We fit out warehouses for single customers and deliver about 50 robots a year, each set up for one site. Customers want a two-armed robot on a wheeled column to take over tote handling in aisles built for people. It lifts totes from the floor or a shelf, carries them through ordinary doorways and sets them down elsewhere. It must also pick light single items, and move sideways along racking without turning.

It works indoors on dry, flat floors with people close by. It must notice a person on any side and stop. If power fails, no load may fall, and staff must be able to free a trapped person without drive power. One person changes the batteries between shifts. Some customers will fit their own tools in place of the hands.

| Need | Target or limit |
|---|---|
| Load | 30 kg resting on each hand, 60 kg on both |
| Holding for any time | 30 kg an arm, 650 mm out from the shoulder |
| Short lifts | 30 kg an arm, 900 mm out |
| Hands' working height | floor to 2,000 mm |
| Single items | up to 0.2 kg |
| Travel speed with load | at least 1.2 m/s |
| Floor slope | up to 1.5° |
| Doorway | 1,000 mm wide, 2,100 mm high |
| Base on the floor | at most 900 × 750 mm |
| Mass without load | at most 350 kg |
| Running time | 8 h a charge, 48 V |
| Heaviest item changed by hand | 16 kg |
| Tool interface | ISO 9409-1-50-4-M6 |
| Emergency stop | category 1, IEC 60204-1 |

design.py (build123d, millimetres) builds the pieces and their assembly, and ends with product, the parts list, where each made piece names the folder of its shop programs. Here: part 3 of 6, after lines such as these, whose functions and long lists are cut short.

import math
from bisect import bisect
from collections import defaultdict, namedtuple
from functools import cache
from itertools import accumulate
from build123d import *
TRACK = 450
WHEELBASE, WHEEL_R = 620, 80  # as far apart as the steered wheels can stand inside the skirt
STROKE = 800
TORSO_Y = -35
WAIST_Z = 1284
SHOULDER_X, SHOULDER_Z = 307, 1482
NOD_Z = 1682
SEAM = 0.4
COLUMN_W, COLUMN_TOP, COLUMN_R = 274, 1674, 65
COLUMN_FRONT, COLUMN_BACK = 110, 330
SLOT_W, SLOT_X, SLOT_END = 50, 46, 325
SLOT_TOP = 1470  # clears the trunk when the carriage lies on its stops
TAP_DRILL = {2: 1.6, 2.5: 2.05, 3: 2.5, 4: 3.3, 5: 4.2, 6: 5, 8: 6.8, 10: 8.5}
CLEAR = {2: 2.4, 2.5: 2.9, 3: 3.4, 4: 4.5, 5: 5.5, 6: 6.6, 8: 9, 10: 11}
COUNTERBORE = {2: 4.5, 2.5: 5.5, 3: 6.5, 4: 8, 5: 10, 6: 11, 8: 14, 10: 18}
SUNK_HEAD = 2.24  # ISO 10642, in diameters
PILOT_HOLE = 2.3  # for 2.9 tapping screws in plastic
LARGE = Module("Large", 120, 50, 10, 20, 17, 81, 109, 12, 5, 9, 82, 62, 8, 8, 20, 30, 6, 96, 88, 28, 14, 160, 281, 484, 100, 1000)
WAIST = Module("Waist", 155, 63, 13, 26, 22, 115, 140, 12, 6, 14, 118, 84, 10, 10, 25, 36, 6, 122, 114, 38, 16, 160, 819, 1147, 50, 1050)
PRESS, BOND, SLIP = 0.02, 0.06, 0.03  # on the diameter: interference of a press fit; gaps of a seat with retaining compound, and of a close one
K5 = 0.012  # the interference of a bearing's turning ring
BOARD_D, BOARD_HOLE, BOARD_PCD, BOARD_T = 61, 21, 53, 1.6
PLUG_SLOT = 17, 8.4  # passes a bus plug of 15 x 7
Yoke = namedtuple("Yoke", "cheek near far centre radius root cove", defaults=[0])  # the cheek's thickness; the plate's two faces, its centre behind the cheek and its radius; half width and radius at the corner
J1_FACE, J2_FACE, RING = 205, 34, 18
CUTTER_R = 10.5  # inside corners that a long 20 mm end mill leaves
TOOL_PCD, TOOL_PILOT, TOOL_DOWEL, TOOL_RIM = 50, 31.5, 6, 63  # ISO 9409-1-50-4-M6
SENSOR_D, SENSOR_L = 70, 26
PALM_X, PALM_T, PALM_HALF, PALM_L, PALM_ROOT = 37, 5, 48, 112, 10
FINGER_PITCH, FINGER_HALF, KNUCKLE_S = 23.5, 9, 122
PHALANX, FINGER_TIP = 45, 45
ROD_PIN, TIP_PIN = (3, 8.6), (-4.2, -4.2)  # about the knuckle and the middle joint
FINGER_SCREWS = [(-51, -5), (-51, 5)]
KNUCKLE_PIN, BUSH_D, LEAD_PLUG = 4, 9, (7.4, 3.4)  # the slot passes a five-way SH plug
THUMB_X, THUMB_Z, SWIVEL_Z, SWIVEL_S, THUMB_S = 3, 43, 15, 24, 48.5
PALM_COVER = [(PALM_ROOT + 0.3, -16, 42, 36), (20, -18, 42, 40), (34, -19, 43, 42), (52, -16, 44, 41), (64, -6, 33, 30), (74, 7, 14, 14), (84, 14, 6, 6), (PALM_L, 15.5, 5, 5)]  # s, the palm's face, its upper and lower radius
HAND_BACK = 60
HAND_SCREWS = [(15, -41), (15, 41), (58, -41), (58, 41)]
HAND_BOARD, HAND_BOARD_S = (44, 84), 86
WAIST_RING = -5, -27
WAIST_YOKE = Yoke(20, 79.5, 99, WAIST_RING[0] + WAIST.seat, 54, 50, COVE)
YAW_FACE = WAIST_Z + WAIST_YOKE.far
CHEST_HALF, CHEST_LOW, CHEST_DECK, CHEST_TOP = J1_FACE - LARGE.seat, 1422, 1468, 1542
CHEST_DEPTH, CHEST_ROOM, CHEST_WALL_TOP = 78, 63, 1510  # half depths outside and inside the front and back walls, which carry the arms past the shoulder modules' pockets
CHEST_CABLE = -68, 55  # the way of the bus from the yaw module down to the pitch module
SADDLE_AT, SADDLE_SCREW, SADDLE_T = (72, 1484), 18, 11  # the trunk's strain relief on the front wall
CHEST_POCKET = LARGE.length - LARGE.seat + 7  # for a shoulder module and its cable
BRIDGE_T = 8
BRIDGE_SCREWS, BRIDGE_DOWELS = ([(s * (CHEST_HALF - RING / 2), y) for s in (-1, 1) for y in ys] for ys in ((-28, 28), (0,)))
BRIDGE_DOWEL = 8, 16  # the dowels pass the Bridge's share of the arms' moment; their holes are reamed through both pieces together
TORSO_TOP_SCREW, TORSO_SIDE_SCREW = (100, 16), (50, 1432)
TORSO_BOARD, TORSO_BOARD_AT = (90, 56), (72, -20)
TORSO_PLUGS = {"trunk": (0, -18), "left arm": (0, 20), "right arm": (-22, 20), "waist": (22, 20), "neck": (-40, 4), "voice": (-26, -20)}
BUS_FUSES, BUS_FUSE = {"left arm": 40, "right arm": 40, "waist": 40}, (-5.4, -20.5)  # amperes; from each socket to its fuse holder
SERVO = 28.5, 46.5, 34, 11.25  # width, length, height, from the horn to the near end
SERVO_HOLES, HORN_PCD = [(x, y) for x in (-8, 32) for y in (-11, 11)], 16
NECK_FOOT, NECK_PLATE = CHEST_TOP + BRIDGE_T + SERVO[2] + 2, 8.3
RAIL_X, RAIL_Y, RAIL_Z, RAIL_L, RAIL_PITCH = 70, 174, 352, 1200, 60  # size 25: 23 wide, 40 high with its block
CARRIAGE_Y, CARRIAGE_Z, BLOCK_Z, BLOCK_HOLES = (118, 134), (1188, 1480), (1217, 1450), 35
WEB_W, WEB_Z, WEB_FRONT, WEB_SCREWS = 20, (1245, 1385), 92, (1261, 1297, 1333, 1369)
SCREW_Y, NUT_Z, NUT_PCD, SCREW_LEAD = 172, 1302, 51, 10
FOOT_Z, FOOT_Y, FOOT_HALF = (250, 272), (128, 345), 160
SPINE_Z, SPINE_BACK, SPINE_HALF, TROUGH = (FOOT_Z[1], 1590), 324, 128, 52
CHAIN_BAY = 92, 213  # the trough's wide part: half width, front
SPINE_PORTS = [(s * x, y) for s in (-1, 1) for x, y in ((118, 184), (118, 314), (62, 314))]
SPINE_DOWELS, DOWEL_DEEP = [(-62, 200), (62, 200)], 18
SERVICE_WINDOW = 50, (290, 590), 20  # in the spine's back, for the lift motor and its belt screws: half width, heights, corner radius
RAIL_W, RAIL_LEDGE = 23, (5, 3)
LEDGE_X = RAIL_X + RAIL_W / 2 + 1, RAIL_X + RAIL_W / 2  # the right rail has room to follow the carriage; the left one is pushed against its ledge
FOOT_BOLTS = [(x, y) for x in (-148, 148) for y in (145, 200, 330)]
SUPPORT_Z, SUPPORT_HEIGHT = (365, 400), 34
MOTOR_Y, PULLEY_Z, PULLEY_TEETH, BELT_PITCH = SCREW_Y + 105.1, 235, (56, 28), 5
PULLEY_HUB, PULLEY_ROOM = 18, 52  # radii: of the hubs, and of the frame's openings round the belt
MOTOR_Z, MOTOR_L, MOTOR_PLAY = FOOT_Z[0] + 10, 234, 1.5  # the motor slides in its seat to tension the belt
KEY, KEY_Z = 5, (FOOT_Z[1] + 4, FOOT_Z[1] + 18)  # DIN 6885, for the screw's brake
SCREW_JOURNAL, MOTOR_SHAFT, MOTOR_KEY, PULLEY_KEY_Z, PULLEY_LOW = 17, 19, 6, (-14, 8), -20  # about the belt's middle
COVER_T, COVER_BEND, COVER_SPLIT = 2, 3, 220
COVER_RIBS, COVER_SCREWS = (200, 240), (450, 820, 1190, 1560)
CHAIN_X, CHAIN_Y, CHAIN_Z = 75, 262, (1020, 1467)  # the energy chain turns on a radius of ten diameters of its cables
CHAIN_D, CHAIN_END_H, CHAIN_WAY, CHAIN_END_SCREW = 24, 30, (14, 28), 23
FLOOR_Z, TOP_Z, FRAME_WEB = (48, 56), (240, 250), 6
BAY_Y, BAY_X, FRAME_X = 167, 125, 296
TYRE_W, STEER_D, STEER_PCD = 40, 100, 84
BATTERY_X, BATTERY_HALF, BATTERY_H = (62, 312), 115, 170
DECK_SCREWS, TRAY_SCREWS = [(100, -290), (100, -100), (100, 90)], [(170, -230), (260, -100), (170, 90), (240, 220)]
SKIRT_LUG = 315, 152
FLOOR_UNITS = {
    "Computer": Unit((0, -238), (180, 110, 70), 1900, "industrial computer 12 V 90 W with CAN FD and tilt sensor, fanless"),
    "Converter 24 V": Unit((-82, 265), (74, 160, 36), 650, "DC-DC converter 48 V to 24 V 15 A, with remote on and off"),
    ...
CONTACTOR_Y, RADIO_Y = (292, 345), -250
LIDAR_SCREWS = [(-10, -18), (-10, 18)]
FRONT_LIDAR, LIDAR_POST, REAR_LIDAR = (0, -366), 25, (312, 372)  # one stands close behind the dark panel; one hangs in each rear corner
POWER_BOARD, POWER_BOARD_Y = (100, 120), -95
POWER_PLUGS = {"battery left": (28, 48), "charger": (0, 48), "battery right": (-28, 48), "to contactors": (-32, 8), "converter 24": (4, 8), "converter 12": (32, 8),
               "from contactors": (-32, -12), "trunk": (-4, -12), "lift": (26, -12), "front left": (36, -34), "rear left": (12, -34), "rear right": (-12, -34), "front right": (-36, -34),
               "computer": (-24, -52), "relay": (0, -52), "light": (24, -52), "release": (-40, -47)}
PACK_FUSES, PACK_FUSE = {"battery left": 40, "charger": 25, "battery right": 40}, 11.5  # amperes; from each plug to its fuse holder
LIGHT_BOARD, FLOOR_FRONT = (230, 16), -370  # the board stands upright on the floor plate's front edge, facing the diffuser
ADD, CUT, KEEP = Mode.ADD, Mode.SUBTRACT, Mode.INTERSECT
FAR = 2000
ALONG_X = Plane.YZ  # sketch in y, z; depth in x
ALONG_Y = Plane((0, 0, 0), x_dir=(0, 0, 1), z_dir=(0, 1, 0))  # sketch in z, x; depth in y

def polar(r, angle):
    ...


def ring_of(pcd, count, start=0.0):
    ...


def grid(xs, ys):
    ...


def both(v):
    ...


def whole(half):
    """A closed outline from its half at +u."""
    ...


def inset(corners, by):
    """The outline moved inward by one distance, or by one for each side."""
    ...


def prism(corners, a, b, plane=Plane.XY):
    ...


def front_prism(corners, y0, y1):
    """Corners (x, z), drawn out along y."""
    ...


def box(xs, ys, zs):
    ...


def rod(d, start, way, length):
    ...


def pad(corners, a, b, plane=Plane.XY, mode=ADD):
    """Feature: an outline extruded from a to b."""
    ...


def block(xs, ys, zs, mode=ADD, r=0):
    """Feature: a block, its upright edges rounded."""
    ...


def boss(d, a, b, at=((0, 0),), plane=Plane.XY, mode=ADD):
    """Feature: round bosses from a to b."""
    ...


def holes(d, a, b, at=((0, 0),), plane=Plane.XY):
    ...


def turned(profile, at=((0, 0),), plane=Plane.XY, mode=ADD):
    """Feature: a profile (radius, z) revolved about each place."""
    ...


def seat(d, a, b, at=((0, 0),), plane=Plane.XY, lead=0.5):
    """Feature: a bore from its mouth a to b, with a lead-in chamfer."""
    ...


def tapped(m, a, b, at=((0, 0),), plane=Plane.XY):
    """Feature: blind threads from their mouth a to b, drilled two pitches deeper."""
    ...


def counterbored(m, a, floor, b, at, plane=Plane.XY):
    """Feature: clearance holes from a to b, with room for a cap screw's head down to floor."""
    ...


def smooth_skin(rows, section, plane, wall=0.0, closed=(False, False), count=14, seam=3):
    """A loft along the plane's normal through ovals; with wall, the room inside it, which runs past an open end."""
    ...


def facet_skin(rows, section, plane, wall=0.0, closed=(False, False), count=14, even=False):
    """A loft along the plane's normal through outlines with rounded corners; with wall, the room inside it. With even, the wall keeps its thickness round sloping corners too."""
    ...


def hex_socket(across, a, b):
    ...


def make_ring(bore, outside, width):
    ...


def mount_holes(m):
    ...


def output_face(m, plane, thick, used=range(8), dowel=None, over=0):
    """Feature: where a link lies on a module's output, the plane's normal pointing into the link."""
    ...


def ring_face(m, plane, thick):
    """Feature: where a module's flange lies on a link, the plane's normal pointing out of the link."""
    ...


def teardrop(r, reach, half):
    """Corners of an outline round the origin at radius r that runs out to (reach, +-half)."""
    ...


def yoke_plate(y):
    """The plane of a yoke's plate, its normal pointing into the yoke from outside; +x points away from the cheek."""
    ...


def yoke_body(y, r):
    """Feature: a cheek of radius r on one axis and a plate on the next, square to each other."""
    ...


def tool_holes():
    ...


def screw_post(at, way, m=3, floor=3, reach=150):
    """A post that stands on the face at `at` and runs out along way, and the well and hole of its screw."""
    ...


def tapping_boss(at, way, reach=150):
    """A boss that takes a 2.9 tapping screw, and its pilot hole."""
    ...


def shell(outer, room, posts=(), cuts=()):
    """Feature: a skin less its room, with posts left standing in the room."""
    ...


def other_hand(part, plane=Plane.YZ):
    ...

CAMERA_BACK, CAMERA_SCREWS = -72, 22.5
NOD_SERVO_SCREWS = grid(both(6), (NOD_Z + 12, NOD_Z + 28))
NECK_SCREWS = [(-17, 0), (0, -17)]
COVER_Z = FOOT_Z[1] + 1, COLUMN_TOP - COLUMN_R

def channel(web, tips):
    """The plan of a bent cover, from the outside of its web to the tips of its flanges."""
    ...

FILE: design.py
def column_slots():
    return [[(s * SLOT_X + u, z, SLOT_W / 2 - 1e-9) for u, z in ((-SLOT_W / 2, SLOT_END), (SLOT_W / 2, SLOT_END), (SLOT_W / 2, SLOT_TOP), (-SLOT_W / 2, SLOT_TOP))] for s in both(1)]


def column_crown():
    """The front cover's rounded top, inside the cap's rim."""
    r = COLUMN_R - COVER_BEND - COVER_T
    x = COLUMN_W / 2 - COVER_BEND - COVER_T
    return whole([(x, COVER_Z[1]), (x, COVER_Z[1] + r, r - 1e-9)])


def cover_holes(rib):
    """Feature: the countersunk holes in both flanges."""
    x, r, head = COLUMN_W / 2, CLEAR[3] / 2, SUNK_HEAD * 1.5
    for s in both(1):
        turned([(0, s * x), (head, s * x), (r, s * (x - head + r)), (r, s * (x - COVER_T)), (0, s * (x - COVER_T))], grid([rib], COVER_SCREWS), ALONG_X, CUT)


@cache
def make_column_front():
    with BuildPart() as cover:
        pad(channel(COLUMN_FRONT, COVER_SPLIT - SEAM / 2), *COVER_Z)
        add(front_prism(column_crown(), COLUMN_FRONT, COLUMN_FRONT + COVER_T))
        add([front_prism(slot, COLUMN_FRONT - 1, COLUMN_FRONT + 5) for slot in column_slots()], mode=CUT)
        cover_holes(COVER_RIBS[0])
    return cover.part


@cache
def make_column_back():
    with BuildPart() as cover:
        pad(channel(COLUMN_BACK, COVER_SPLIT + SEAM / 2), *COVER_Z)
        cover_holes(COVER_RIBS[1])
    return cover.part


HEAD_PLATE_T = 18
CAP_SCREWS = grid(both(102), (205, 286))
CAP_UNITS = {"Stop button": (0, 1640), "Reset button": (44, 1640), "Fisheye camera": (-44, 1640), "Arm release button": (78, 1655), "Base release button": (78, 1626), "Lift release button": (-78, 1640)}


@cache
def make_column_cap():
    low, x = COVER_Z[1] + SEAM, COLUMN_W / 2
    with BuildPart() as cap:
        shell(front_prism(whole([(x, low - 10), (x, COLUMN_TOP, COLUMN_R)]), COLUMN_FRONT, COLUMN_BACK) - box(both(FAR), both(FAR), (0, low)),
              front_prism(whole([(x - 3, low - 10), (x - 3, COLUMN_TOP - 3, COLUMN_R - 3)]), COLUMN_FRONT + 5, COLUMN_BACK - 3), [screw_post((*at, low), (0, 0, 1), 4) for at in CAP_SCREWS])
        add(front_prism(inset(column_crown(), -SEAM), COLUMN_FRONT - 1, COLUMN_FRONT + COVER_T + 0.2), mode=CUT)
        for at in CAP_SCREWS:
            add(make_ring(CLEAR[4], 12.2, low - SPINE_Z[1] - HEAD_PLATE_T).moved(Pos(*at, SPINE_Z[1] + HEAD_PLATE_T)))
        holes(22.5, COLUMN_BACK - 5, COLUMN_BACK, [(z, x) for x, z in CAP_UNITS.values()], ALONG_Y)
        holes(WINDING_HOLE, COLUMN_TOP - 4, COLUMN_TOP, [(0, SCREW_Y)])
    return cap.part


# ================================================================ hand: x outward, z forward from the tool flange, y across the fingers
def finger_places():
    return [(k - 1.5) * FINGER_PITCH for k in range(4)]


def finger_screws():
    """On the palm, as (y, z)."""
    return [(y + v, KNUCKLE_S + u) for y in finger_places() for u, v in FINGER_SCREWS]


def bush_holes():
    """Where the arm's cable and the fingers' leads pass the palm, as (y, z)."""
    return [(0, PALM_ROOT + 5), *((y, KNUCKLE_S - 42.5) for y in finger_places())]


THUMB_SCREWS = [(-19, SWIVEL_S), (0, SWIVEL_S)]  # for the left hand, as (y, z); the palm has them for both


@cache
def make_palm():
    back = PALM_X + PALM_T
    with BuildPart() as palm:
        pad([(back, -PALM_HALF), (back, PALM_HALF), *teardrop(SENSOR_D / 2, PALM_X, PALM_HALF)[1:], (PALM_X, -PALM_HALF)], 0, PALM_ROOT)
        pad([(-PALM_HALF, 0), (PALM_HALF, 0), (PALM_HALF, PALM_L, 4), (-PALM_HALF, PALM_L, 4)], PALM_X, back, ALONG_X)
        turned([(0, 0), (TOOL_PILOT / 2 - 0.02, 0), (TOOL_PILOT / 2 - 0.02, -2.5), (TOOL_PILOT / 2 - 0.52, -3), (0, -3)])
        holes(22, -3, PALM_ROOT)
        counterbored(6, PALM_ROOT, 4, 0, tool_holes())
        holes(TOOL_DOWEL, 0, PALM_ROOT, [(0, s * TOOL_PCD / 2) for s in both(1)])
        holes(2.5, PALM_X, back, finger_screws(), ALONG_X)
        holes(CLEAR[3], PALM_X, back, [(y, s) for s, y in HAND_SCREWS] + [*THUMB_SCREWS, (-THUMB_SCREWS[0][0], SWIVEL_S)], ALONG_X)
        holes(14, PALM_X, back, [(0, 48)], ALONG_X)
        holes(BUSH_D, PALM_X, back, bush_holes(), ALONG_X)
    return palm.part


@cache
def make_finger_motor():
    """A worm gearmotor with its encoder; about the knuckle, x along the finger."""
    with BuildPart() as motor:
        pad([(-41, -6), (6, -6, 6 - 1e-9), (6, 6, 6 - 1e-9), (-41, 6)], -5, 5)
        holes(6.1, -5, 5)
    return motor.part


@cache
def make_finger_motor_hub():
    with BuildPart() as hub:
        boss(6, -5.3, 5.3)
        holes(KNUCKLE_PIN, -5.3, 5.3)
    return hub.part


@cache
def make_finger_base():
    h = FINGER_HALF
    with BuildPart() as base:
        pad([(-h, -h), (h, -h), (h, h, 2), (-h, h, 2)], -56, -9, Plane((0, 0, 0), x_dir=(0, 0, -1), z_dir=(1, 0, 0)))
        pad([(-16, 6.2), (5.8, 6.2, 1), (5.8, 11.4, 2.8), (-8, 11.4, 2), (-10, 10.2), (-16, 10.2)], -5, 5)
        pad([(-16, 6.2), (-7, 6.2), (-7, 10.2), (-16, 10.2)], -7, 7)
        block((-45, -8.9), both(6.1), both(5.1), CUT)
        block((-1, 7), (6, 13), both(1.1), CUT)
        holes(2 - PRESS, -5, 5, [ROD_PIN])
        counterbored(2.5, h, -3, -h, [(z, x) for x, z in FINGER_SCREWS], ALONG_Y)
        block([-42.5 + u for u in both(LEAD_PLUG[1] / 2)], both(h), both(LEAD_PLUG[0] / 2), CUT)
    return base.part


@cache
def make_finger_link():
    h = FINGER_HALF
    with BuildPart() as link:
        pad([(-7.4, -7.4, 7.4 - 1e-9), (PHALANX + 7.4, -7.4, 7.4 - 1e-9), (PHALANX + 7.4, 7.4, 7.4 - 1e-9), (-7.4, 7.4, 7.4 - 1e-9)], -h, h)
        chamfer(link.edges().group_by(Axis.Z)[0] + link.edges().group_by(Axis.Z)[-1], 1.2)
        pad([(-9, -9), (8, -9), (8, -5.6), (35, -5.6), (35, -9), (55, -9), (55, 9), (32, 9), (32, 5.2), (21, 5.2), (21, 9), (-9, 9)], -5.5, 5.5, mode=CUT)
        holes(KNUCKLE_PIN - PRESS, -h, h)
        holes(2 - PRESS, -h, h, [(PHALANX, 0)])
        holes(2.4, -h, h, [(PHALANX + TIP_PIN[0], TIP_PIN[1])])
    return link.part


@cache
def make_finger_tip():
    """About the middle joint."""
    rows = [(9, 8.5, 7, 7), (22, 8.3, 6.6, 7), (34, 7.4, 5.2, 6.4), (41, 5.8, 3.4, 5.2), (FINGER_TIP, 2.4, 0.6, 2.8)]
    with BuildPart() as tip:
        add(smooth_skin(rows, lambda w, back, front: (-back, front, -w, w, 0, 3, 3), Plane.YZ, count=8))
        pad([(12, -5), (12, 5), (-4.6, 5, 4.6), (-8, -7.4, 3.1), (0, -7)], -5, 5)
        block((-12, 8), (-12, -1.9), both(1.1), CUT)
        block((-12, -1.9), (-3, 8), both(1.1), CUT)
        holes(2.3, -5, 5)
        holes(2 - PRESS, -5, 5, [TIP_PIN])
    return tip.part


def rod_ends():
    return Vector(*ROD_PIN), Vector(PHALANX + TIP_PIN[0], TIP_PIN[1])


@cache
def make_finger_rod():
    """Curls the tip as the finger closes."""
    a, b = rod_ends()
    length = (b - a).length
    with BuildPart() as link:
        pad([(0, -1.3), (length, -1.3), (length, 1.3), (0, 1.3)], *both(0.75))
        boss(4.6, *both(0.75), [(0, 0), (length, 0)])
        holes(2.05, *both(0.75), [(0, 0), (length, 0)])
    return link.part


@cache
def make_thumb_base_left():
    """Holds the motor that swings the thumb, and holds up the palm cover's crown under a tote."""
    s, top = SWIVEL_S, SWIVEL_Z - 9
    with BuildPart() as base:
        block((THUMB_X - 9, PALM_X), (-29, top), (s - 8.5, s + 8.5), r=2)
        x = THUMB_X - 10.5  # the rise under the crown clears the thumb's carrier by 1.5
        add(prism([(s - 8.5, -40), (s + 16, -40), (s + 16, x), (s + 8.5, x), (s + 8.5, x + 3), (s - 8.5, x + 3)], -26, 2, ALONG_Y) & palm_skin(2 + SEAM))
        block((THUMB_X - 6.1, THUMB_X + 6.1), (SWIVEL_Z - 44, top), (s - 5.1, s + 5.1), CUT)
        holes(PILOT_HOLE, PALM_X - 12, PALM_X, THUMB_SCREWS, ALONG_X)
        holes(LEAD_PLUG[0] + 0.6, -30, -20, [(s, THUMB_X)], ALONG_Y)
        block((PALM_X - 3, PALM_X), (0, top), (s, s + 16))
        block((PALM_X - 3, PALM_X), (0, PALM_HALF), (s + 8.4, s + 16))
        block((THUMB_X + 12, PALM_X), (PALM_HALF - 2, PALM_HALF), (s + 8.4, THUMB_S + 16.6))  # closes the palm cover's slot behind the thumb
        reach, y = HAND_SCREWS[-1]
        boss(8, PALM_X - 14, PALM_X, [(y, reach)], ALONG_X)
        block((PALM_X - 14, PALM_X), (y + 2, PALM_HALF - 1), (reach - 1, reach + 1))
        holes(PILOT_HOLE, PALM_X - 11, PALM_X, [(y, reach)], ALONG_X)
    return base.part


def make_thumb_base_right():
    return other_hand(make_thumb_base_left(), Plane.XZ)


@cache
def make_thumb_carrier():
    """About the swivel: x along the thumb, z forward."""
    face, tail = THUMB_S - SWIVEL_S - FINGER_HALF, THUMB_Z - SWIVEL_Z
    with BuildPart() as carrier:
        pad([(-7.4, -7.4, 7.4 - 1e-9), (14, -7.4, 2), (14, 7.4, 2), (-7.4, 7.4, 7.4 - 1e-9)], -9, 9)
        block((tail - 56, 14), both(9), (9, face), r=3)
        block((-9, 7.5), both(9), both(5.5), CUT)
        holes(KNUCKLE_PIN - PRESS, -9, face)
        holes(3.5, 9, face, [(tail + x, z) for x, z in FINGER_SCREWS])
    return carrier.part


@cache
def palm_skin(wall=0.0):
    """Of the left hand's palm cover."""
    section = lambda x, upper, lower: [(PALM_X + 9, -PALM_HALF), (PALM_X + 9, PALM_HALF), (x, PALM_HALF, upper), (x, -PALM_HALF, lower)]
    return facet_skin(PALM_COVER, section, Plane.XY, wall, count=20)


@cache
def make_palm_cover_left():
    with BuildPart() as cover:
        shell(palm_skin() & box((-FAR, PALM_X), both(FAR), both(FAR)), palm_skin(2), [tapping_boss((PALM_X, y, s), (-1, 0, 0), 60) for s, y in HAND_SCREWS[:-1]])
        block((-30, PALM_X), (SWIVEL_Z - 12, 60), (SWIVEL_S + 8, THUMB_S + 17), CUT)  # the thumb's sweep
    return cover.part

def make_palm_cover_right():
    return other_hand(make_palm_cover_left(), Plane.XZ)


def hand_board_screws():
    return grid(both(HAND_BOARD[1] / 2 - 4), (HAND_BOARD_S - HAND_BOARD[0] / 2 + 4, HAND_BOARD_S + HAND_BOARD[0] / 2 - 4))


CAMERA_LEAD = 22, 44  # under the camera, as (y, z)
HAND_BOARD_X, HAND_CAMERA = PALM_X + PALM_T + 10, (HAND_BACK + 13.5, 35)


@cache
def make_hand_back():
    """The back of the hand, with the camera's lug."""
    low, (x, s) = PALM_X + PALM_T, HAND_CAMERA

    def body(wall):
        with BuildPart() as solid:
            pad([(u, v, 8 - wall) for u, v in ((-52 + wall, wall), (52 - wall, wall), (52 - wall, PALM_L + 4 - wall), (-52 + wall, PALM_L + 4 - wall))], low - wall, HAND_BACK - wall, ALONG_X)
            fillet(solid.edges().group_by(Axis.X)[-1], 6 - wall)
        return solid.part
    posts = [screw_post((low, y, s), (1, 0, 0)) for s, y in HAND_SCREWS]
    posts += [(rod(6, (HAND_BOARD_X, y, z), (1, 0, 0), 20), rod(1.7, (HAND_BOARD_X, y, z), (1, 0, 0), 6.5)) for y, z in hand_board_screws()]
    with BuildPart() as cover:
        shell(body(0), body(2), posts)
        block((HAND_BACK - 1, x + 8), both(32), (s - 5, s), r=0)
        holes(CLEAR[3], s - 5, s, grid([x], both(CAMERA_SCREWS)))
        holes(9, HAND_BACK - 3, HAND_BACK, grid(both(CAMERA_LEAD[0]), CAMERA_LEAD[1:]), ALONG_X)
    return cover.part


@cache
def make_board(size, margin=4):
    """A bare board with a hole at each corner."""
    w, h = size[0] / 2, size[1] / 2
    with BuildPart() as board:
        block(both(w), both(h), (0, BOARD_T), r=2)
        holes(3.2, 0, BOARD_T, board_holes(size, margin))
    return board.part


@cache
def make_power_board():
    """With a hole for the peg of each fuse holder."""
    with BuildPart() as board:
        add(make_board(POWER_BOARD))
        holes(2.4, 0, BOARD_T, [(x - 1.25, y - PACK_FUSE - 6.4) for x, y in (POWER_PLUGS[name] for name in PACK_FUSES)])
    return board.part


@cache
def make_torso_board():
    """With a hole for the peg of each fuse holder."""
    with BuildPart() as board:
        add(make_board(TORSO_BOARD))
        holes(2.4, 0, BOARD_T, [(x + BUS_FUSE[0] + 1.25, y + BUS_FUSE[1] + 6.4) for x, y in (TORSO_PLUGS[name] for name in BUS_FUSES)])
    return board.part


def board_holes(size, margin=4):
    return grid(both(size[0] / 2 - margin), both(size[1] / 2 - margin) if size[1] > 20 else [0])


@cache
def make_camera(length, high, deep, plug=0):
    """A depth camera that looks along +z from its back at z = 0, its length along x."""
    with BuildPart() as camera:
        block(both(length / 2), both(high / 2), (0, deep), r=high / 2 - 0.01 if not plug else 5)
        holes(3, 0, 6, grid(both(CAMERA_SCREWS), [0]))
        holes(9, deep - 0.8, deep, [(k * length, 0) for k in (-0.36, -0.06, 0.2, 0.39)])
        if plug:
            block((length / 2 - 12, length / 2), (plug * high / 2, plug * (high / 2 + 22)), (6, 14))
    return camera.part


# ================================================================ waist, chest and neck, about the torso's axis
WAIST_PLATE = WEB_FRONT - TORSO_Y - 20, WEB_FRONT - TORSO_Y


WAIST_TONGUE = WAIST_PLATE[0] + 3  # the ring's edge stands in a groove of the plate
WAIST_RING_SCREWS = grid(WEB_SCREWS, [sum(WAIST_RING) / 2])


@cache
def make_waist_plate():
    with BuildPart() as plate:
        add(front_prism([(x, z, 8) for x, z in ((-60, WEB_Z[0]), (60, WEB_Z[0]), (60, WEB_Z[1]), (-60, WEB_Z[1]))], *WAIST_PLATE))
        block((WAIST_RING[1] - 0.02, WAIST_RING[0] + 0.02), (WAIST_PLATE[0], WAIST_TONGUE), WEB_Z, CUT)
        holes(CLEAR[10], *WAIST_PLATE, grid(WEB_SCREWS, both(SLOT_X)), ALONG_Y)
        counterbored(8, WAIST_PLATE[1], WAIST_PLATE[1] - 9, WAIST_TONGUE, WAIST_RING_SCREWS, ALONG_Y)
    return plate.part


@cache
def make_waist_ring():
    """Carries the pitch module."""
    high, low = WAIST_RING
    with BuildPart() as ring:
        boss(WAIST.d, low, high, [(0, WAIST_Z)], ALONG_X)
        pad([(10, WAIST_Z + 75), (10, WAIST_Z), (26, WAIST_Z - 71), (WAIST_PLATE[0] - 7, WEB_Z[0], 30), (WAIST_TONGUE, WEB_Z[0]), (WAIST_TONGUE, WEB_Z[1]), (WAIST_PLATE[0] - 7, WEB_Z[1], 12), (73, WAIST_Z + 75, 30)], low, high, ALONG_X)
        ring_face(WAIST, Plane((high, 0, WAIST_Z), x_dir=(0, 0, 1), z_dir=(1, 0, 0)), high - low)
        tapped(8, WAIST_TONGUE, WAIST_TONGUE - 20, WAIST_RING_SCREWS, ALONG_Y)
    return ring.part


@cache
def make_waist_yoke():
    y = WAIST_YOKE
    with BuildPart() as yoke:
        yoke_body(y, WAIST.out / 2)
        output_face(WAIST, Plane.XY, y.cheek)
        output_face(WAIST, yoke_plate(y), y.far - y.near)
    return yoke.part


@cache
def make_chest_frame():
    """A tub that stands on the waist's yaw module, and carries a shoulder module in each end."""
    r, yaw, inside = LARGE.d / 2, YAW_FACE + WAIST.seat, CHEST_HALF - RING
    with BuildPart() as frame:
        pad(whole([(r, CHEST_LOW), (r, yaw), (CHEST_DEPTH, yaw), (CHEST_DEPTH, CHEST_WALL_TOP), (r, CHEST_WALL_TOP), (r, CHEST_TOP - 22), (r - 22, CHEST_TOP)]), *both(CHEST_HALF), ALONG_X)
        block(both(inside), both(CHEST_DEPTH), (CHEST_WALL_TOP, CHEST_TOP), CUT)
        block(both(inside), both(CHEST_ROOM), (CHEST_DECK, CHEST_WALL_TOP), CUT, r=CUTTER_R)
        block(both(WAIST.d / 2 + 2), both(r), (CHEST_LOW, yaw), CUT)
        ring_face(WAIST, Plane((0, 0, yaw), x_dir=(1, 0, 0), z_dir=(0, 0, -1)), CHEST_DECK - yaw)
        tapped(WAIST.bolt, yaw, CHEST_DECK, [p for p in mount_holes(WAIST) if abs(p[1]) > CHEST_ROOM])  # blind, under the walls
        holes(24, CHEST_DECK - 7, CHEST_DECK, grid(both(75), [0]))  # for each shoulder's cable loop
        holes(PLUG_SLOT[0], yaw, CHEST_DECK, [CHEST_CABLE])
        for s in both(1):
            side = Plane((s * CHEST_HALF, 0, SHOULDER_Z), x_dir=(0, 1, 0), z_dir=(s, 0, 0))
            seat(LARGE.can, 0, -CHEST_POCKET, plane=side)
            upper = [p for p in mount_holes(LARGE) if s * p[1] > CHEST_DECK - SHOULDER_Z]
            holes(LARGE.bolt, -RING, 0, upper, side)
            tapped(LARGE.bolt, 0, -LARGE.bite - 3, [p for p in mount_holes(LARGE) if p not in upper], side)
            tapped(4, s * CHEST_HALF, s * (CHEST_HALF - 10), [TORSO_SIDE_SCREW], ALONG_X)
        tapped(5, CHEST_TOP, CHEST_TOP - 8, BRIDGE_SCREWS)
        holes(BRIDGE_DOWEL[0], CHEST_TOP + BRIDGE_T - BRIDGE_DOWEL[1], CHEST_TOP, BRIDGE_DOWELS)
        tapped(4, -CHEST_DEPTH, 10 - CHEST_DEPTH, saddle_screws(), ALONG_Y)
    return frame.part


def saddle_screws():
    x, z = SADDLE_AT
    return [(z, x + u) for u in both(SADDLE_SCREW)]


@cache
def make_cable_saddle():
    """Holds the trunk's three cables side by side; z = 0 is its foot."""
    with BuildPart() as saddle:
        block(both(SADDLE_SCREW + 5), both(7), (0, SADDLE_T), r=3)
        block(both(12), both(7), (0, 8), CUT)
        holes(CLEAR[4], 0, SADDLE_T, grid(both(SADDLE_SCREW), [0]))
    return saddle.part


VOICE_AT, VOICE_SIZE = (-72, -20), (80, 50, 22)


def unit_screws(size):
    """Two screws on the long axis of a boxed unit."""
    return grid(both(size[0] / 2 - 10), [0]) if size[0] >= size[1] else grid([0], both(size[1] / 2 - 10))


def shifted(points, by):
    return [(x + by[0], y + by[1]) for x, y in points]


def servo_screws():
    """On the bridge; the servo's long end points forward."""
    return [(y, -x) for x, y in SERVO_HOLES]


@cache
def make_bridge():
    """Ties the chest frame's sides; z = 0 is its underside."""
    x, y = TORSO_TOP_SCREW
    with BuildPart() as bridge:
        block(both(CHEST_HALF), (-50, 36), (0, BRIDGE_T), r=5)
        holes(CLEAR[5], 0, BRIDGE_T, BRIDGE_SCREWS)
        holes(BRIDGE_DOWEL[0], 0, BRIDGE_T, BRIDGE_DOWELS)
        holes(CLEAR[2.5], 0, BRIDGE_T, servo_screws())
        holes(3, 0, BRIDGE_T, shifted(board_holes(TORSO_BOARD), TORSO_BOARD_AT))
        holes(CLEAR[4], 0, BRIDGE_T, shifted(unit_screws(VOICE_SIZE), VOICE_AT))
        holes(4, 0, BRIDGE_T, grid(both(x), [y]))
        holes(18, 0, BRIDGE_T, grid(both(68), [19]))
    return bridge.part


def nod_servo_holes():
    """In the servo's side, as (z, x) of the servo."""
    return [(x - SERVO[2] / 2 - 2, z - NOD_Z) for x, z in NOD_SERVO_SCREWS]


@cache
def make_servo():
    """A bus servo: the horn's face is z = 0, the long end points along +x."""
    w, length, high, near = SERVO
    with BuildPart() as case:
        block((-near, length - near), both(w / 2), (-2 - high, -2), r=2)
        holes(2.5, -2 - high, 3 - high, SERVO_HOLES)
        holes(2.5, w / 2 - 5, w / 2, nod_servo_holes(), ALONG_Y)
        holes(8.1, -8, -2)
    return case.part


@cache
def make_servo_horn():
    with BuildPart() as horn:
        boss(20.5, -1.9, 0)
        boss(8, -8, -1.9)
        holes(2, -1.9, 0, ring_of(HORN_PCD, 4, 45))
    return horn.part


NECK_YOKE = Yoke(6, NOD_Z - NECK_FOOT - NECK_PLATE, NOD_Z - NECK_FOOT, SERVO[2] / 2 + 2, 22, 13)


@cache
def make_neck_post():
    """From the pitch servo's horn down to the yaw servo's."""
    y = NECK_YOKE
    with BuildPart() as post:
        yoke_body(y, 12.5)
        counterbored(2, y.cheek, 4.2, 0, ring_of(HORN_PCD, 4, 45))
        holes(CLEAR[2], 0, NECK_PLATE, ring_of(HORN_PCD, 4, 45), yoke_plate(y))
        holes(3, 0, y.far - y.near, [(-x, -v) for x, v in NECK_SCREWS], yoke_plate(y))
    return post.part


# ================================================================ lift, in the robot's coordinates
def rail_holes():
    return [RAIL_Z + 30 + RAIL_PITCH * k for k in range(RAIL_L // RAIL_PITCH)]


def spine_section():
    """The extrusion: its outline, and its two chambers."""
    x, skin = SPINE_HALF, COLUMN_W / 2 - COVER_T
    ribs = [p for y in COVER_RIBS for p in ((x, y - 6, 1), (skin, y - 5, 1), (skin, y + 5, 1), (x, y + 6, 1))]
    (bay, step), back = CHAIN_BAY, SPINE_BACK - 5
    half = [(53, back, 2), (53, 305, 5), (71, 305, 5), (71, back, 2), (bay, back, 4), (bay, step, 4), (TROUGH, step, 4), (TROUGH, RAIL_Y, 2), (x, RAIL_Y, 4), *ribs, (x, SPINE_BACK, 4)]
    top = RAIL_Y - RAIL_LEDGE[1]
    right, left = ([*half[:8], (side, RAIL_Y, 0), (side, top, 0), (side + RAIL_LEDGE[0], top, 0), (side + RAIL_LEDGE[0], RAIL_Y, 0), *half[8:]] for side in LEDGE_X)
    outer = left + [(-u, v, r) for u, v, r in reversed(right)]
    room = [(TROUGH + 4, 186, 1.5), (90, 186, 2), (96, 179, 2), (109, 179, 2), (109, 193, 5), (x - 4, 193, 2), (x - 4, 305, 2), (109, 305, 5), (109, back, 2),
            (bay + 4, back, 2), (bay + 4, step - 4, 6), (71, step - 4, 2), (71, 191, 2), (TROUGH + 4, 191, 1.5)]
    return outer, [room, [(-u, v, r) for u, v, r in room]]


BLOCK_L, OVERRUN = 84, 3  # a runner block trips its switch this far past the stroke's end
SWITCH_Z, SWITCH_X = (BLOCK_Z[0] - STROKE - BLOCK_L / 2 - OVERRUN, BLOCK_Z[1] + BLOCK_L / 2 + OVERRUN), 108
CHAIN_SCREWS = grid((CHAIN_Z[0] - 42, CHAIN_Z[0] - 22), [-81])


def service_window():
    half, zs, r = SERVICE_WINDOW
    return whole([(half, z, r) for z in zs])


@cache
def make_spine():
    outer, rooms = spine_section()
    skin = COLUMN_W / 2 - COVER_T
    with BuildPart() as spine:
        pad(outer, *SPINE_Z)
        for room in rooms:
            pad(room, *SPINE_Z, mode=CUT)
        holes(TAP_DRILL[10], *SPINE_Z, SPINE_PORTS + SPINE_DOWELS)
        holes(10, SPINE_Z[0], SPINE_Z[0] + DOWEL_DEEP, SPINE_DOWELS)
        holes(10, SPINE_Z[1] - DOWEL_DEEP, SPINE_Z[1], SPINE_DOWELS)
        holes(10, SPINE_Z[0], SPINE_Z[0] + 28, SPINE_PORTS)
        holes(10, SPINE_Z[1] - 28, SPINE_Z[1], head_plate_screws())
        holes(6, RAIL_Y, RAIL_Y + 13, grid(rail_holes(), both(RAIL_X)), ALONG_Y)
        holes(3, RAIL_Y, RAIL_Y + 6, grid([z + d for z in SWITCH_Z for d in both(8)], [SWITCH_X - 6]), ALONG_Y)
        holes(CLEAR[4], SPINE_BACK - 6, SPINE_BACK, CHAIN_SCREWS, ALONG_Y)
        pad(service_window(), -SPINE_BACK, 6 - SPINE_BACK, Plane.XZ, CUT)
        for s in both(1):
            holes(3, s * (SPINE_HALF - 5), s * skin, grid(COVER_RIBS, COVER_SCREWS), ALONG_X)
    return spine.part


def head_plate_screws():
    return [p for p in SPINE_PORTS if abs(p[0]) > 100]


@cache
def make_rail():
    """Size 25; y = 0 is its foot."""
    with BuildPart() as rail:
        pad(whole([(11.5, 0), (11.5, -7), (8.5, -10), (8.5, -13), (11.5, -16), (11.5, -22)]), RAIL_Z, RAIL_Z + RAIL_L)
        counterbored(6, -22, -13, 0, grid(rail_holes(), [0]), ALONG_Y)
    return rail.part


@cache
def make_rail_stop():
    """Stands in the rail's top hole and stops the carriage 18 past its stroke; y = 0 is the rail's foot."""
    with BuildPart() as stop:
        block(both(11.5), (-36, -22), both(12), r=2)
        boss(COUNTERBORE[6] - 0.2, -22, -13, plane=ALONG_Y)
        counterbored(6, -36, -28, -13, [(0, 0)], ALONG_Y)
    return stop.part


def block_holes():
    return grid(both(BLOCK_HOLES / 2), both(BLOCK_HOLES / 2))


@cache
def make_runner_block():
    with BuildPart() as runner:
        block(both(24), (-40, -5.5), both(BLOCK_L / 2))
        pad(whole([(11.55, 0), (11.55, -7), (8.6, -10), (8.6, -13), (11.55, -16), (11.55, -22.05)]), *both(BLOCK_L / 2), mode=CUT)
        holes(6, -40, -30, block_holes(), ALONG_Y)
    return runner.part


NUT_BRACKET_H = 40
NUT_BRACKET_SCREWS = grid((NUT_Z + 10, NUT_Z + 30), both(22))
CHAIN_ARM_SCREWS = grid((CHAIN_Z[1] - 7,), (12, 32))
CARRIAGE_CABLE = 1412, 33


@cache
def make_carriage():
    front, back = CARRIAGE_Y
    with BuildPart() as carriage:
        add(front_prism([(x, z, 10) for x, z in ((-100, CARRIAGE_Z[0]), (100, CARRIAGE_Z[0]), (100, CARRIAGE_Z[1]), (-100, CARRIAGE_Z[1]))], front, back))
        for x in both(SLOT_X):
            add(front_prism([(x + u, z, 4) for u, z in ((-WEB_W / 2, WEB_Z[0]), (WEB_W / 2, WEB_Z[0]), (WEB_W / 2, WEB_Z[1]), (-WEB_W / 2, WEB_Z[1]))], WEB_FRONT, front))
        tapped(10, WEB_FRONT, WEB_FRONT + 23, grid(WEB_SCREWS, both(SLOT_X)), ALONG_Y)
        counterbored(6, front, front + 7, back, [p for z in BLOCK_Z for x in both(RAIL_X) for p in shifted(block_holes(), (z, x))], ALONG_Y)
        counterbored(8, front, front + 8, back, NUT_BRACKET_SCREWS, ALONG_Y)
        counterbored(5, front, front + 6, back, CHAIN_ARM_SCREWS, ALONG_Y)
        holes(30, front, back, [CARRIAGE_CABLE], ALONG_Y)
    return carriage.part


def nut_holes():
    return [polar(NUT_PCD / 2, a) for a in (-45, 0, 45, 135, 180, 225)]


@cache
def make_nut_bracket():
    """About the screw's axis."""
    back = CARRIAGE_Y[1] - SCREW_Y
    with BuildPart() as bracket:
        pad([(-34, back), (34, back), (34, 27, 12), (-34, 27, 12)], NUT_Z, NUT_Z + NUT_BRACKET_H)
        seat(40, NUT_Z, NUT_Z + NUT_BRACKET_H)
        tapped(6, NUT_Z, NUT_Z + 15, nut_holes())
        tapped(8, back, back + 14, NUT_BRACKET_SCREWS, ALONG_Y)
    return bracket.part


@cache
def make_ball_nut():
    """To DIN 69051, 25 x 10."""
    with BuildPart() as nut:
        boss(62, NUT_Z - 12, NUT_Z)
        block(both(40), both(24), (NUT_Z - 12, NUT_Z), KEEP)
        boss(39.96, NUT_Z, NUT_Z + 73)
        holes(25.1, NUT_Z - 12, NUT_Z + 73)
        holes(CLEAR[6], NUT_Z - 12, NUT_Z, nut_holes())
    return nut.part


STEADY_BEARING, TOP_BEARING = (17, 22.8, 35, 10), (20, 27, 42, 12)  # 6003, 6004
LOCKNUT_Z, TOP_BEARING_Z = SUPPORT_Z[0] - 11, SPINE_Z[1] + 5
BEARING_COVER_SCREWS = grid(both(30), [0])
WINDING_HEX, WINDING_HOLE = 8, 12  # a hexagon key winds the lift by hand, through cap and encoder
SCREW_MAGNET = 14, 20, 2.5  # bore, outside, width


def key_outline(width, span):
    return whole([(width / 2, z, width / 2 - 1e-9) for z in span])


def key_floor(shaft, key):
    """The keyway's floor, from the shaft's axis: DIN 6885."""
    return shaft / 2 - (key + 1) / 2


@cache
def make_key(shaft, key, span):
    with BuildPart() as bar:
        pad(key_outline(key, span), key_floor(shaft, key), key_floor(shaft, key) + key, ALONG_X)
    return bar.part


def pulley_seat(shaft, key, z):
    """Feature: the keyway, the flat opposite and the end thread of a shaft whose belt runs at z."""
    low = z + PULLEY_LOW
    pad(key_outline(key - PRESS, [z + v for v in PULLEY_KEY_Z]), -shaft, -key_floor(shaft, key), ALONG_X, CUT)
    block((shaft / 2 - 1, shaft), both(8), (low, low + 12), CUT)
    holes(6, low, low + 14)


@cache
def make_ball_screw():
    """Bought with its ends machined."""
    low, top, small, large = PULLEY_Z + PULLEY_LOW, TOP_BEARING_Z, (STEADY_BEARING[0] + K5) / 2, (TOP_BEARING[0] + K5) / 2
    stub, end = (SCREW_MAGNET[0] - BOND) / 2, top + TOP_BEARING[3] + SCREW_MAGNET[2]
    with BuildPart() as screw:
        turned([(0, low), (8, low), (8.5, low + 0.5), (8.5, FOOT_Z[0]), (small, FOOT_Z[0] + 1), (small, LOCKNUT_Z - 2), (10, LOCKNUT_Z - 2), (10, SUPPORT_Z[0]), (large, SUPPORT_Z[0] + 1), (large, SUPPORT_Z[1]),
                (12.5, SUPPORT_Z[1]), (12.5, top), (large, top), (large, top + 11.5), (9.5, top + 12), (stub, top + 12), (stub, end, 0.3), (0, end)])
        pulley_seat(SCREW_JOURNAL, KEY, PULLEY_Z)
        pad(key_outline(KEY - PRESS, KEY_Z), key_floor(SCREW_JOURNAL, KEY), 10, ALONG_X, CUT)
        hex_socket(WINDING_HEX, end - 12, end)
    return screw.part


SUPPORT_SCREWS = grid((SUPPORT_Z[0] + 8, SUPPORT_Z[1] - 8), both(35))


@cache
def make_screw_support():
    """BK20: the housing and outer rings of a pair of angular-contact bearings."""
    with BuildPart() as support:
        pad(whole([(44, SUPPORT_HEIGHT), (44, -16), (26, -16), (26, -26)]), *SUPPORT_Z)
        turned([(0, SUPPORT_Z[0]), (14.1, SUPPORT_Z[0]), (14.1, SUPPORT_Z[0] + 10), (17.1, SUPPORT_Z[0] + 13), (17.1, SUPPORT_Z[1] - 13), (14.1, SUPPORT_Z[1] - 10), (14.1, SUPPORT_Z[1]), (0, SUPPORT_Z[1])], mode=CUT)
        counterbored(8, -16, -8, SUPPORT_HEIGHT, SUPPORT_SCREWS, ALONG_Y)
    return support.part


@cache
def make_support_rings():
    low, high = SUPPORT_Z
    with BuildPart() as rings:
        turned([(10, low), (14, low), (14, low + 10), (17, low + 13), (17, high - 13), (14, high - 10), (14, high), (10, high)])
    return rings.part


@cache
def make_locknut():
    with BuildPart() as nut:
        boss(32, LOCKNUT_Z, SUPPORT_Z[0] - 1)
        boss(27, SUPPORT_Z[0] - 1, SUPPORT_Z[0])
        holes(20, LOCKNUT_Z, SUPPORT_Z[0])
    return nut.part


PEDESTAL_Y = SCREW_Y + SUPPORT_HEIGHT, SCREW_Y + SUPPORT_HEIGHT + 24
PEDESTAL_SCREWS, PEDESTAL_DOWELS = (grid(xs, [sum(PEDESTAL_Y) / 2]) for xs in ((-22, 0, 22), both(37)))
SUPPORT_BED, SUPPORT_PLAY = 2, 0.2  # the support stands in a groove, with room to be lined up with the nut


@cache
def make_pedestal():
    with BuildPart() as pedestal:
        block(both(49), (PEDESTAL_Y[0] - SUPPORT_BED, PEDESTAL_Y[1]), (FOOT_Z[1], SUPPORT_Z[1]))
        block(both(44 + SUPPORT_PLAY / 2), (PEDESTAL_Y[0] - SUPPORT_BED, PEDESTAL_Y[0]), (FOOT_Z[1], SUPPORT_Z[1]), CUT)
        holes(6, FOOT_Z[1], FOOT_Z[1] + 10, PEDESTAL_DOWELS)
        holes(8, *PEDESTAL_Y, SUPPORT_SCREWS, ALONG_Y)
        holes(44, *PEDESTAL_Y, [(330, 0)], ALONG_Y)
        tapped(8, FOOT_Z[1], FOOT_Z[1] + 20, PEDESTAL_SCREWS)
    return pedestal.part


@cache
def make_buffer():
    low = SUPPORT_Z[1]
    with BuildPart() as buffer:
        turned([(15, low), (24, low), (24, low + 10), (34, low + 24), (34, low + 66), (24, low + 80), (15, low + 80)])
    return buffer.part


SCREW_BRAKE_PCD, SCREW_BRAKE_H = 56, 34


@cache
def make_screw_brake():
    with BuildPart() as brake:
        turned([(14, 0), (33, 0), (33, SCREW_BRAKE_H), (14, SCREW_BRAKE_H), (14, 12.2), (24, 12.2), (24, 5.8), (14, 5.8)])
        holes(CLEAR[4], 0, SCREW_BRAKE_H, ring_of(SCREW_BRAKE_PCD, 3, 30))
    return brake.part


@cache
def make_screw_brake_disc():
    with BuildPart() as disc:
        turned([(8.5, 2), (13, 2), (13, 6), (23.5, 6), (23.5, 12), (13, 12), (13, 20), (8.5, 20)])
        block((0, 10.8), both((KEY + SLIP) / 2), (2, 20), CUT)
    return disc.part


def motor_holes():
    return ring_of(90, 4, 45)


@cache
def make_lift_motor():
    """80 mm flange, 70 mm pilot, 90 mm bolt circle; the flange's face is z = 0."""
    with BuildPart() as motor:
        block(both(40), both(40), (0, 10), r=5)
        pad([(u, v) for a in range(0, 360, 90) for u, v in (polar(42.7, a - 20.6), polar(42.7, a + 20.6))], 10, MOTOR_L)
        boss(69.96, -3, 0)
        holes(CLEAR[5], 0, 10, motor_holes())
        holes(19.2, -3, 30)
    return motor.part


@cache
def make_lift_motor_shaft():
    with BuildPart() as shaft:
        boss(MOTOR_SHAFT, PULLEY_Z + PULLEY_LOW - MOTOR_Z, 30)
        pulley_seat(MOTOR_SHAFT, MOTOR_KEY, PULLEY_Z - MOTOR_Z)
    return shaft.part


@cache
def make_motor_nut_bar():
    """Takes two of the motor's screws under the foot."""
    reach = motor_holes()[0][1]
    with BuildPart() as bar:
        block(both(6), both(reach + 8), (0, 6), r=4)
        holes(5, 0, 6, grid([0], both(reach)))
    return bar.part


def pulley_r(teeth):
    return teeth * BELT_PITCH / 2 / math.pi - 0.57


@cache
def make_pulley(teeth, shaft, key):
    """HTD 5M for a 15 mm belt, flanged and keyed, with a hub and set screw below; z = 0 is the belt's middle. The motor's has 6.9 of steel between keyway and tooth roots."""
    # Pulleys and belt are drawn without their teeth
    r, bore = pulley_r(teeth), shaft + PRESS
    with BuildPart() as pulley:
        turned([(bore / 2, PULLEY_LOW), (PULLEY_HUB, PULLEY_LOW), (PULLEY_HUB, -9.5), (r + 2.5, -9.5), (r + 2.5, -8.5), (r, -8.5), (r, 8.5), (r + 2.5, 8.5), (r + 2.5, 9.5), (bore / 2, 9.5)])
        holes(4, 0, PULLEY_HUB, [(0, -15)], ALONG_X)
        block((-key_floor(shaft, key) - key - 0.3, 0), both((key + SLIP) / 2), (PULLEY_LOW, 9.5), CUT)
    return pulley.part


@cache
def make_belt():
    """About the screw's axis."""
    r0, r1 = map(pulley_r, PULLEY_TEETH)
    span = MOTOR_Y - SCREW_Y
    with BuildPart() as belt:
        with BuildSketch(Plane.XY.offset(-7.5)):
            for t, mode in ((2, ADD), (0, CUT)):
                c = (r0 - r1) / span
                with BuildLine():
                    a, b = (r0 + t) * Vector(math.sqrt(1 - c * c), c), Vector(0, span) + (r1 + t) * Vector(math.sqrt(1 - c * c), c)
                    Line(a, b)
                    ThreePointArc(b, (0, span + r1 + t), (-b.X, b.Y))
                    Line((-b.X, b.Y), (-a.X, a.Y))
                    ThreePointArc((-a.X, a.Y), (0, -r0 - t), a)
                make_face(mode=mode)
        extrude(amount=15)
    return belt.part


FOOT_CABLE, FRONT_CABLE, HEAD_CABLE = (92, 250), (104, 149), (110, 250)


@cache
def make_column_foot():
    low, high = FOOT_Z
    with BuildPart() as foot:
        block(both(FOOT_HALF), FOOT_Y, FOOT_Z, r=10)
        counterbored(10, low, low + 12, high, SPINE_PORTS)
        counterbored(10, high, high - 12, low, FOOT_BOLTS)
        counterbored(8, low, low + 10, high, PEDESTAL_SCREWS)
        holes(10, low, high, SPINE_DOWELS)
        holes(6, low, high, PEDESTAL_DOWELS)
        seat(STEADY_BEARING[2] + SLIP, high, high - STEADY_BEARING[3] - 1, [(0, SCREW_Y)])
        holes(30, low, high, [(0, SCREW_Y)])
        half = 40 + MOTOR_PLAY
        block(both(half), (MOTOR_Y - half, MOTOR_Y + half), (MOTOR_Z, high), CUT, r=6.5)
        holes(70 + 2 * MOTOR_PLAY, low, high, [(0, MOTOR_Y)])
        holes(5 + 2 * MOTOR_PLAY, low, high, shifted(motor_holes(), (0, MOTOR_Y)))
        holes(4, low, high, shifted(ring_of(SCREW_BRAKE_PCD, 3, 30), (0, SCREW_Y)))
        holes(40, low, high, grid(both(FOOT_CABLE[0]), FOOT_CABLE[1:]))
        holes(20, low, high, [FRONT_CABLE])
    return foot.part


@cache
def make_head_plate():
    low, high = SPINE_Z[1], SPINE_Z[1] + HEAD_PLATE_T
    with BuildPart() as plate:
        pad(whole([(34, SCREW_Y - 32, 12), (SPINE_HALF + 2, RAIL_Y - 4, 8), (SPINE_HALF + 2, SPINE_BACK + 2, 8)]), low, high)
        counterbored(10, high, high - 10, low, head_plate_screws())
        seat(TOP_BEARING[2] + SLIP, high, TOP_BEARING_Z - 1, [(0, SCREW_Y)])
        holes(37, low, high, [(0, SCREW_Y)])
        holes(4, low, high, CAP_SCREWS + shifted(BEARING_COVER_SCREWS, (0, SCREW_Y)))
        block(both(72), (222, 300), (low, high), CUT, r=14)
        holes(10, low, high, SPINE_DOWELS)
        holes(20, low, high, grid(both(HEAD_CABLE[0]), HEAD_CABLE[1:]))
    return plate.part


@cache
def make_bearing_cover():
    """Shuts in the screw's top bearing, which floats by 1 each way."""
    with BuildPart() as cover:
        block(both(38), both(24), (0, 2), r=20)
        holes(SCREW_MAGNET[1] + 4, 0, 2)
        holes(CLEAR[4], 0, 2, BEARING_COVER_SCREWS)
    return cover.part


@cache
def make_screw_encoder():
    """Reads the ring magnet on the screw's end."""
    with BuildPart() as encoder:
        block(both(38), both(10), (0, 2), r=8)
        turned([(0, 0), (19, 0), (19, 18, -1.5), (0, 18)])
        holes(SCREW_MAGNET[1] + 2, 0, 1)
        holes(WINDING_HOLE, 0, 18)
        holes(CLEAR[4], 0, 2, BEARING_COVER_SCREWS)
    return encoder.part


def chain_end_screws(x=0, y=0):
    return [(x, y + v) for v in both(CHAIN_END_SCREW)]


def chain_way(x, y, zs):
    """Feature: the slot for the trunk's three cables."""
    block([x + u for u in both(CHAIN_WAY[0] / 2)], [y + v for v in both(CHAIN_WAY[1] / 2)], zs, CUT, r=6.5)


@cache
def make_chain_end():
    """The energy chain's end bracket, which grips the cables."""
    with BuildPart() as bracket:
        block(both(CHAIN_D / 2), both(CHAIN_END_SCREW + 6), (0, 4), r=3)
        block(both(CHAIN_D / 2), both(17), (4, CHAIN_END_H), r=2)
        chain_way(0, 0, (0, CHAIN_END_H))
        holes(CLEAR[4], 0, 4, chain_end_screws())
    return bracket.part


@cache
def make_chain_arm():
    """Reaches from the carriage past the screw to the energy chain's moving end."""
    zs, out, near, far = (CHAIN_Z[1] - 14, CHAIN_Z[1]), CHAIN_X + CHAIN_D / 2, CHAIN_Y - 32, CHAIN_Y + 32
    with BuildPart() as arm:
        pad([(4, CARRIAGE_Y[1]), (44, CARRIAGE_Y[1]), (44, near, 8), (out, near, 3), (out, far, 3), (60, far, 6), (22, near + 14, 12), (22, 153, 6.5), (4, 153, 3)], *zs)
        tapped(5, CARRIAGE_Y[1], CARRIAGE_Y[1] + 12, CHAIN_ARM_SCREWS, ALONG_Y)
        chain_way(CHAIN_X, CHAIN_Y, zs)
        holes(4, *zs, chain_end_screws(CHAIN_X, CHAIN_Y))
    return arm.part


@cache
def make_chain_anchor():
    """A shelf on the trough's back wall, beside the spine's screw port."""
    z, back, x0, x1 = CHAIN_Z[0], SPINE_BACK - 5, -CHAIN_X - CHAIN_D / 2, CHAIN_D / 2 - CHAIN_X
    with BuildPart() as anchor:
        pad([(back, z - 50), (back, z), (CHAIN_Y - 32, z, 3), (CHAIN_Y - 32, z - 12, 2), (CHAIN_Y + 32, z - 12, 6), (back - 8, z - 50, 2)], x0, x1, ALONG_X)
        block((-75, x1), (303, back), (z - 50, z), CUT)
        holes(3.3, back - 9, back, CHAIN_SCREWS, ALONG_Y)
        chain_way(-CHAIN_X, CHAIN_Y, (z - 12, z))
        holes(3.3, z - 12, z, chain_end_screws(-CHAIN_X, CHAIN_Y))
    return anchor.part


@cache
def make_limit_switch():
    """Inductive, with a range of 4; the runner block passes at 2. y = 0 is its foot."""
    with BuildPart() as switch:
        block((-12, 2), (-15, 0), both(13))
        holes(CLEAR[3], -15, 0, grid(both(8), [-6]), ALONG_Y)
    return switch.part


# ================================================================ base frame and wheels, in the robot's coordinates
def wheel_places():
    return grid(both(TRACK / 2), both(WHEELBASE / 2))


def steer_holes():
    return ring_of(STEER_PCD, 4, 45)


def mirrored(points):
    return [(s * x, y) for x, y in points for s in both(1)]


SOCKET_SCREWS, RUNNER_Y, RUNNER_SCREWS, LATCH = grid([BATTERY_X[0] - 14], both(22)), 80, (100, 270), (BATTERY_X[1] + 8, 84)
CONTACTOR_SIZE, RADIO_SIZE = (64, 42, 60), (150, 90, 32)


def lidar_places():
    """The front, left and right lidar, each on its foot and looking along x."""
    x, y = REAR_LIDAR
    return [Plane((*FRONT_LIDAR, FLOOR_Z[1] + LIDAR_POST), x_dir=(0, -1, 0)), *(Plane((s * x, y, TOP_Z[0]), x_dir=(s, 1, 0), z_dir=(0, 0, -1)) for s in (1, -1))]


def lidar_screws(*places):
    return [tuple(place.from_local_coords(p))[:2] for place in places for p in LIDAR_SCREWS]

def floor_screws():
    """Where screws come up through the floor plate into a unit."""
    units = [(u.at, u.size) for u in FLOOR_UNITS.values()] + [((0, y), CONTACTOR_SIZE) for y in CONTACTOR_Y]
    sides = mirrored([*SOCKET_SCREWS, *grid(RUNNER_SCREWS, both(RUNNER_Y)), SKIRT_LUG, (SKIRT_LUG[0], -SKIRT_LUG[1])])
    return [p for at, size in units for p in shifted(unit_screws(size), at)] + lidar_screws(lidar_places()[0]) + sides


def floor_threads():
    return {3: shifted(board_holes(POWER_BOARD), (0, POWER_BOARD_Y)), 6: [(s * LATCH[0], s * LATCH[1]) for s in both(1)]}


@cache
def make_floor_plate():
    x, y = BAY_X + FRAME_WEB + 5, BAY_Y + FRAME_WEB + 5
    with BuildPart() as plate:
        pad(whole([(x, FLOOR_FRONT, 8), (x, -y, 10), (328, -y, 8), (328, y, 8), (x, y, 10), (x, 391, 8)]), *FLOOR_Z)
        holes(CLEAR[4], *FLOOR_Z, floor_screws())
        for m, at in floor_threads().items():
            holes(m, *FLOOR_Z, at)
        tapped(3, FLOOR_FRONT, FLOOR_FRONT + 8, [(sum(FLOOR_Z) / 2, x) for x, _ in board_holes(LIGHT_BOARD)], ALONG_Y)
    return plate.part


def top_threads():
    return {4: mirrored(DECK_SCREWS + TRAY_SCREWS), 10: FOOT_BOLTS}
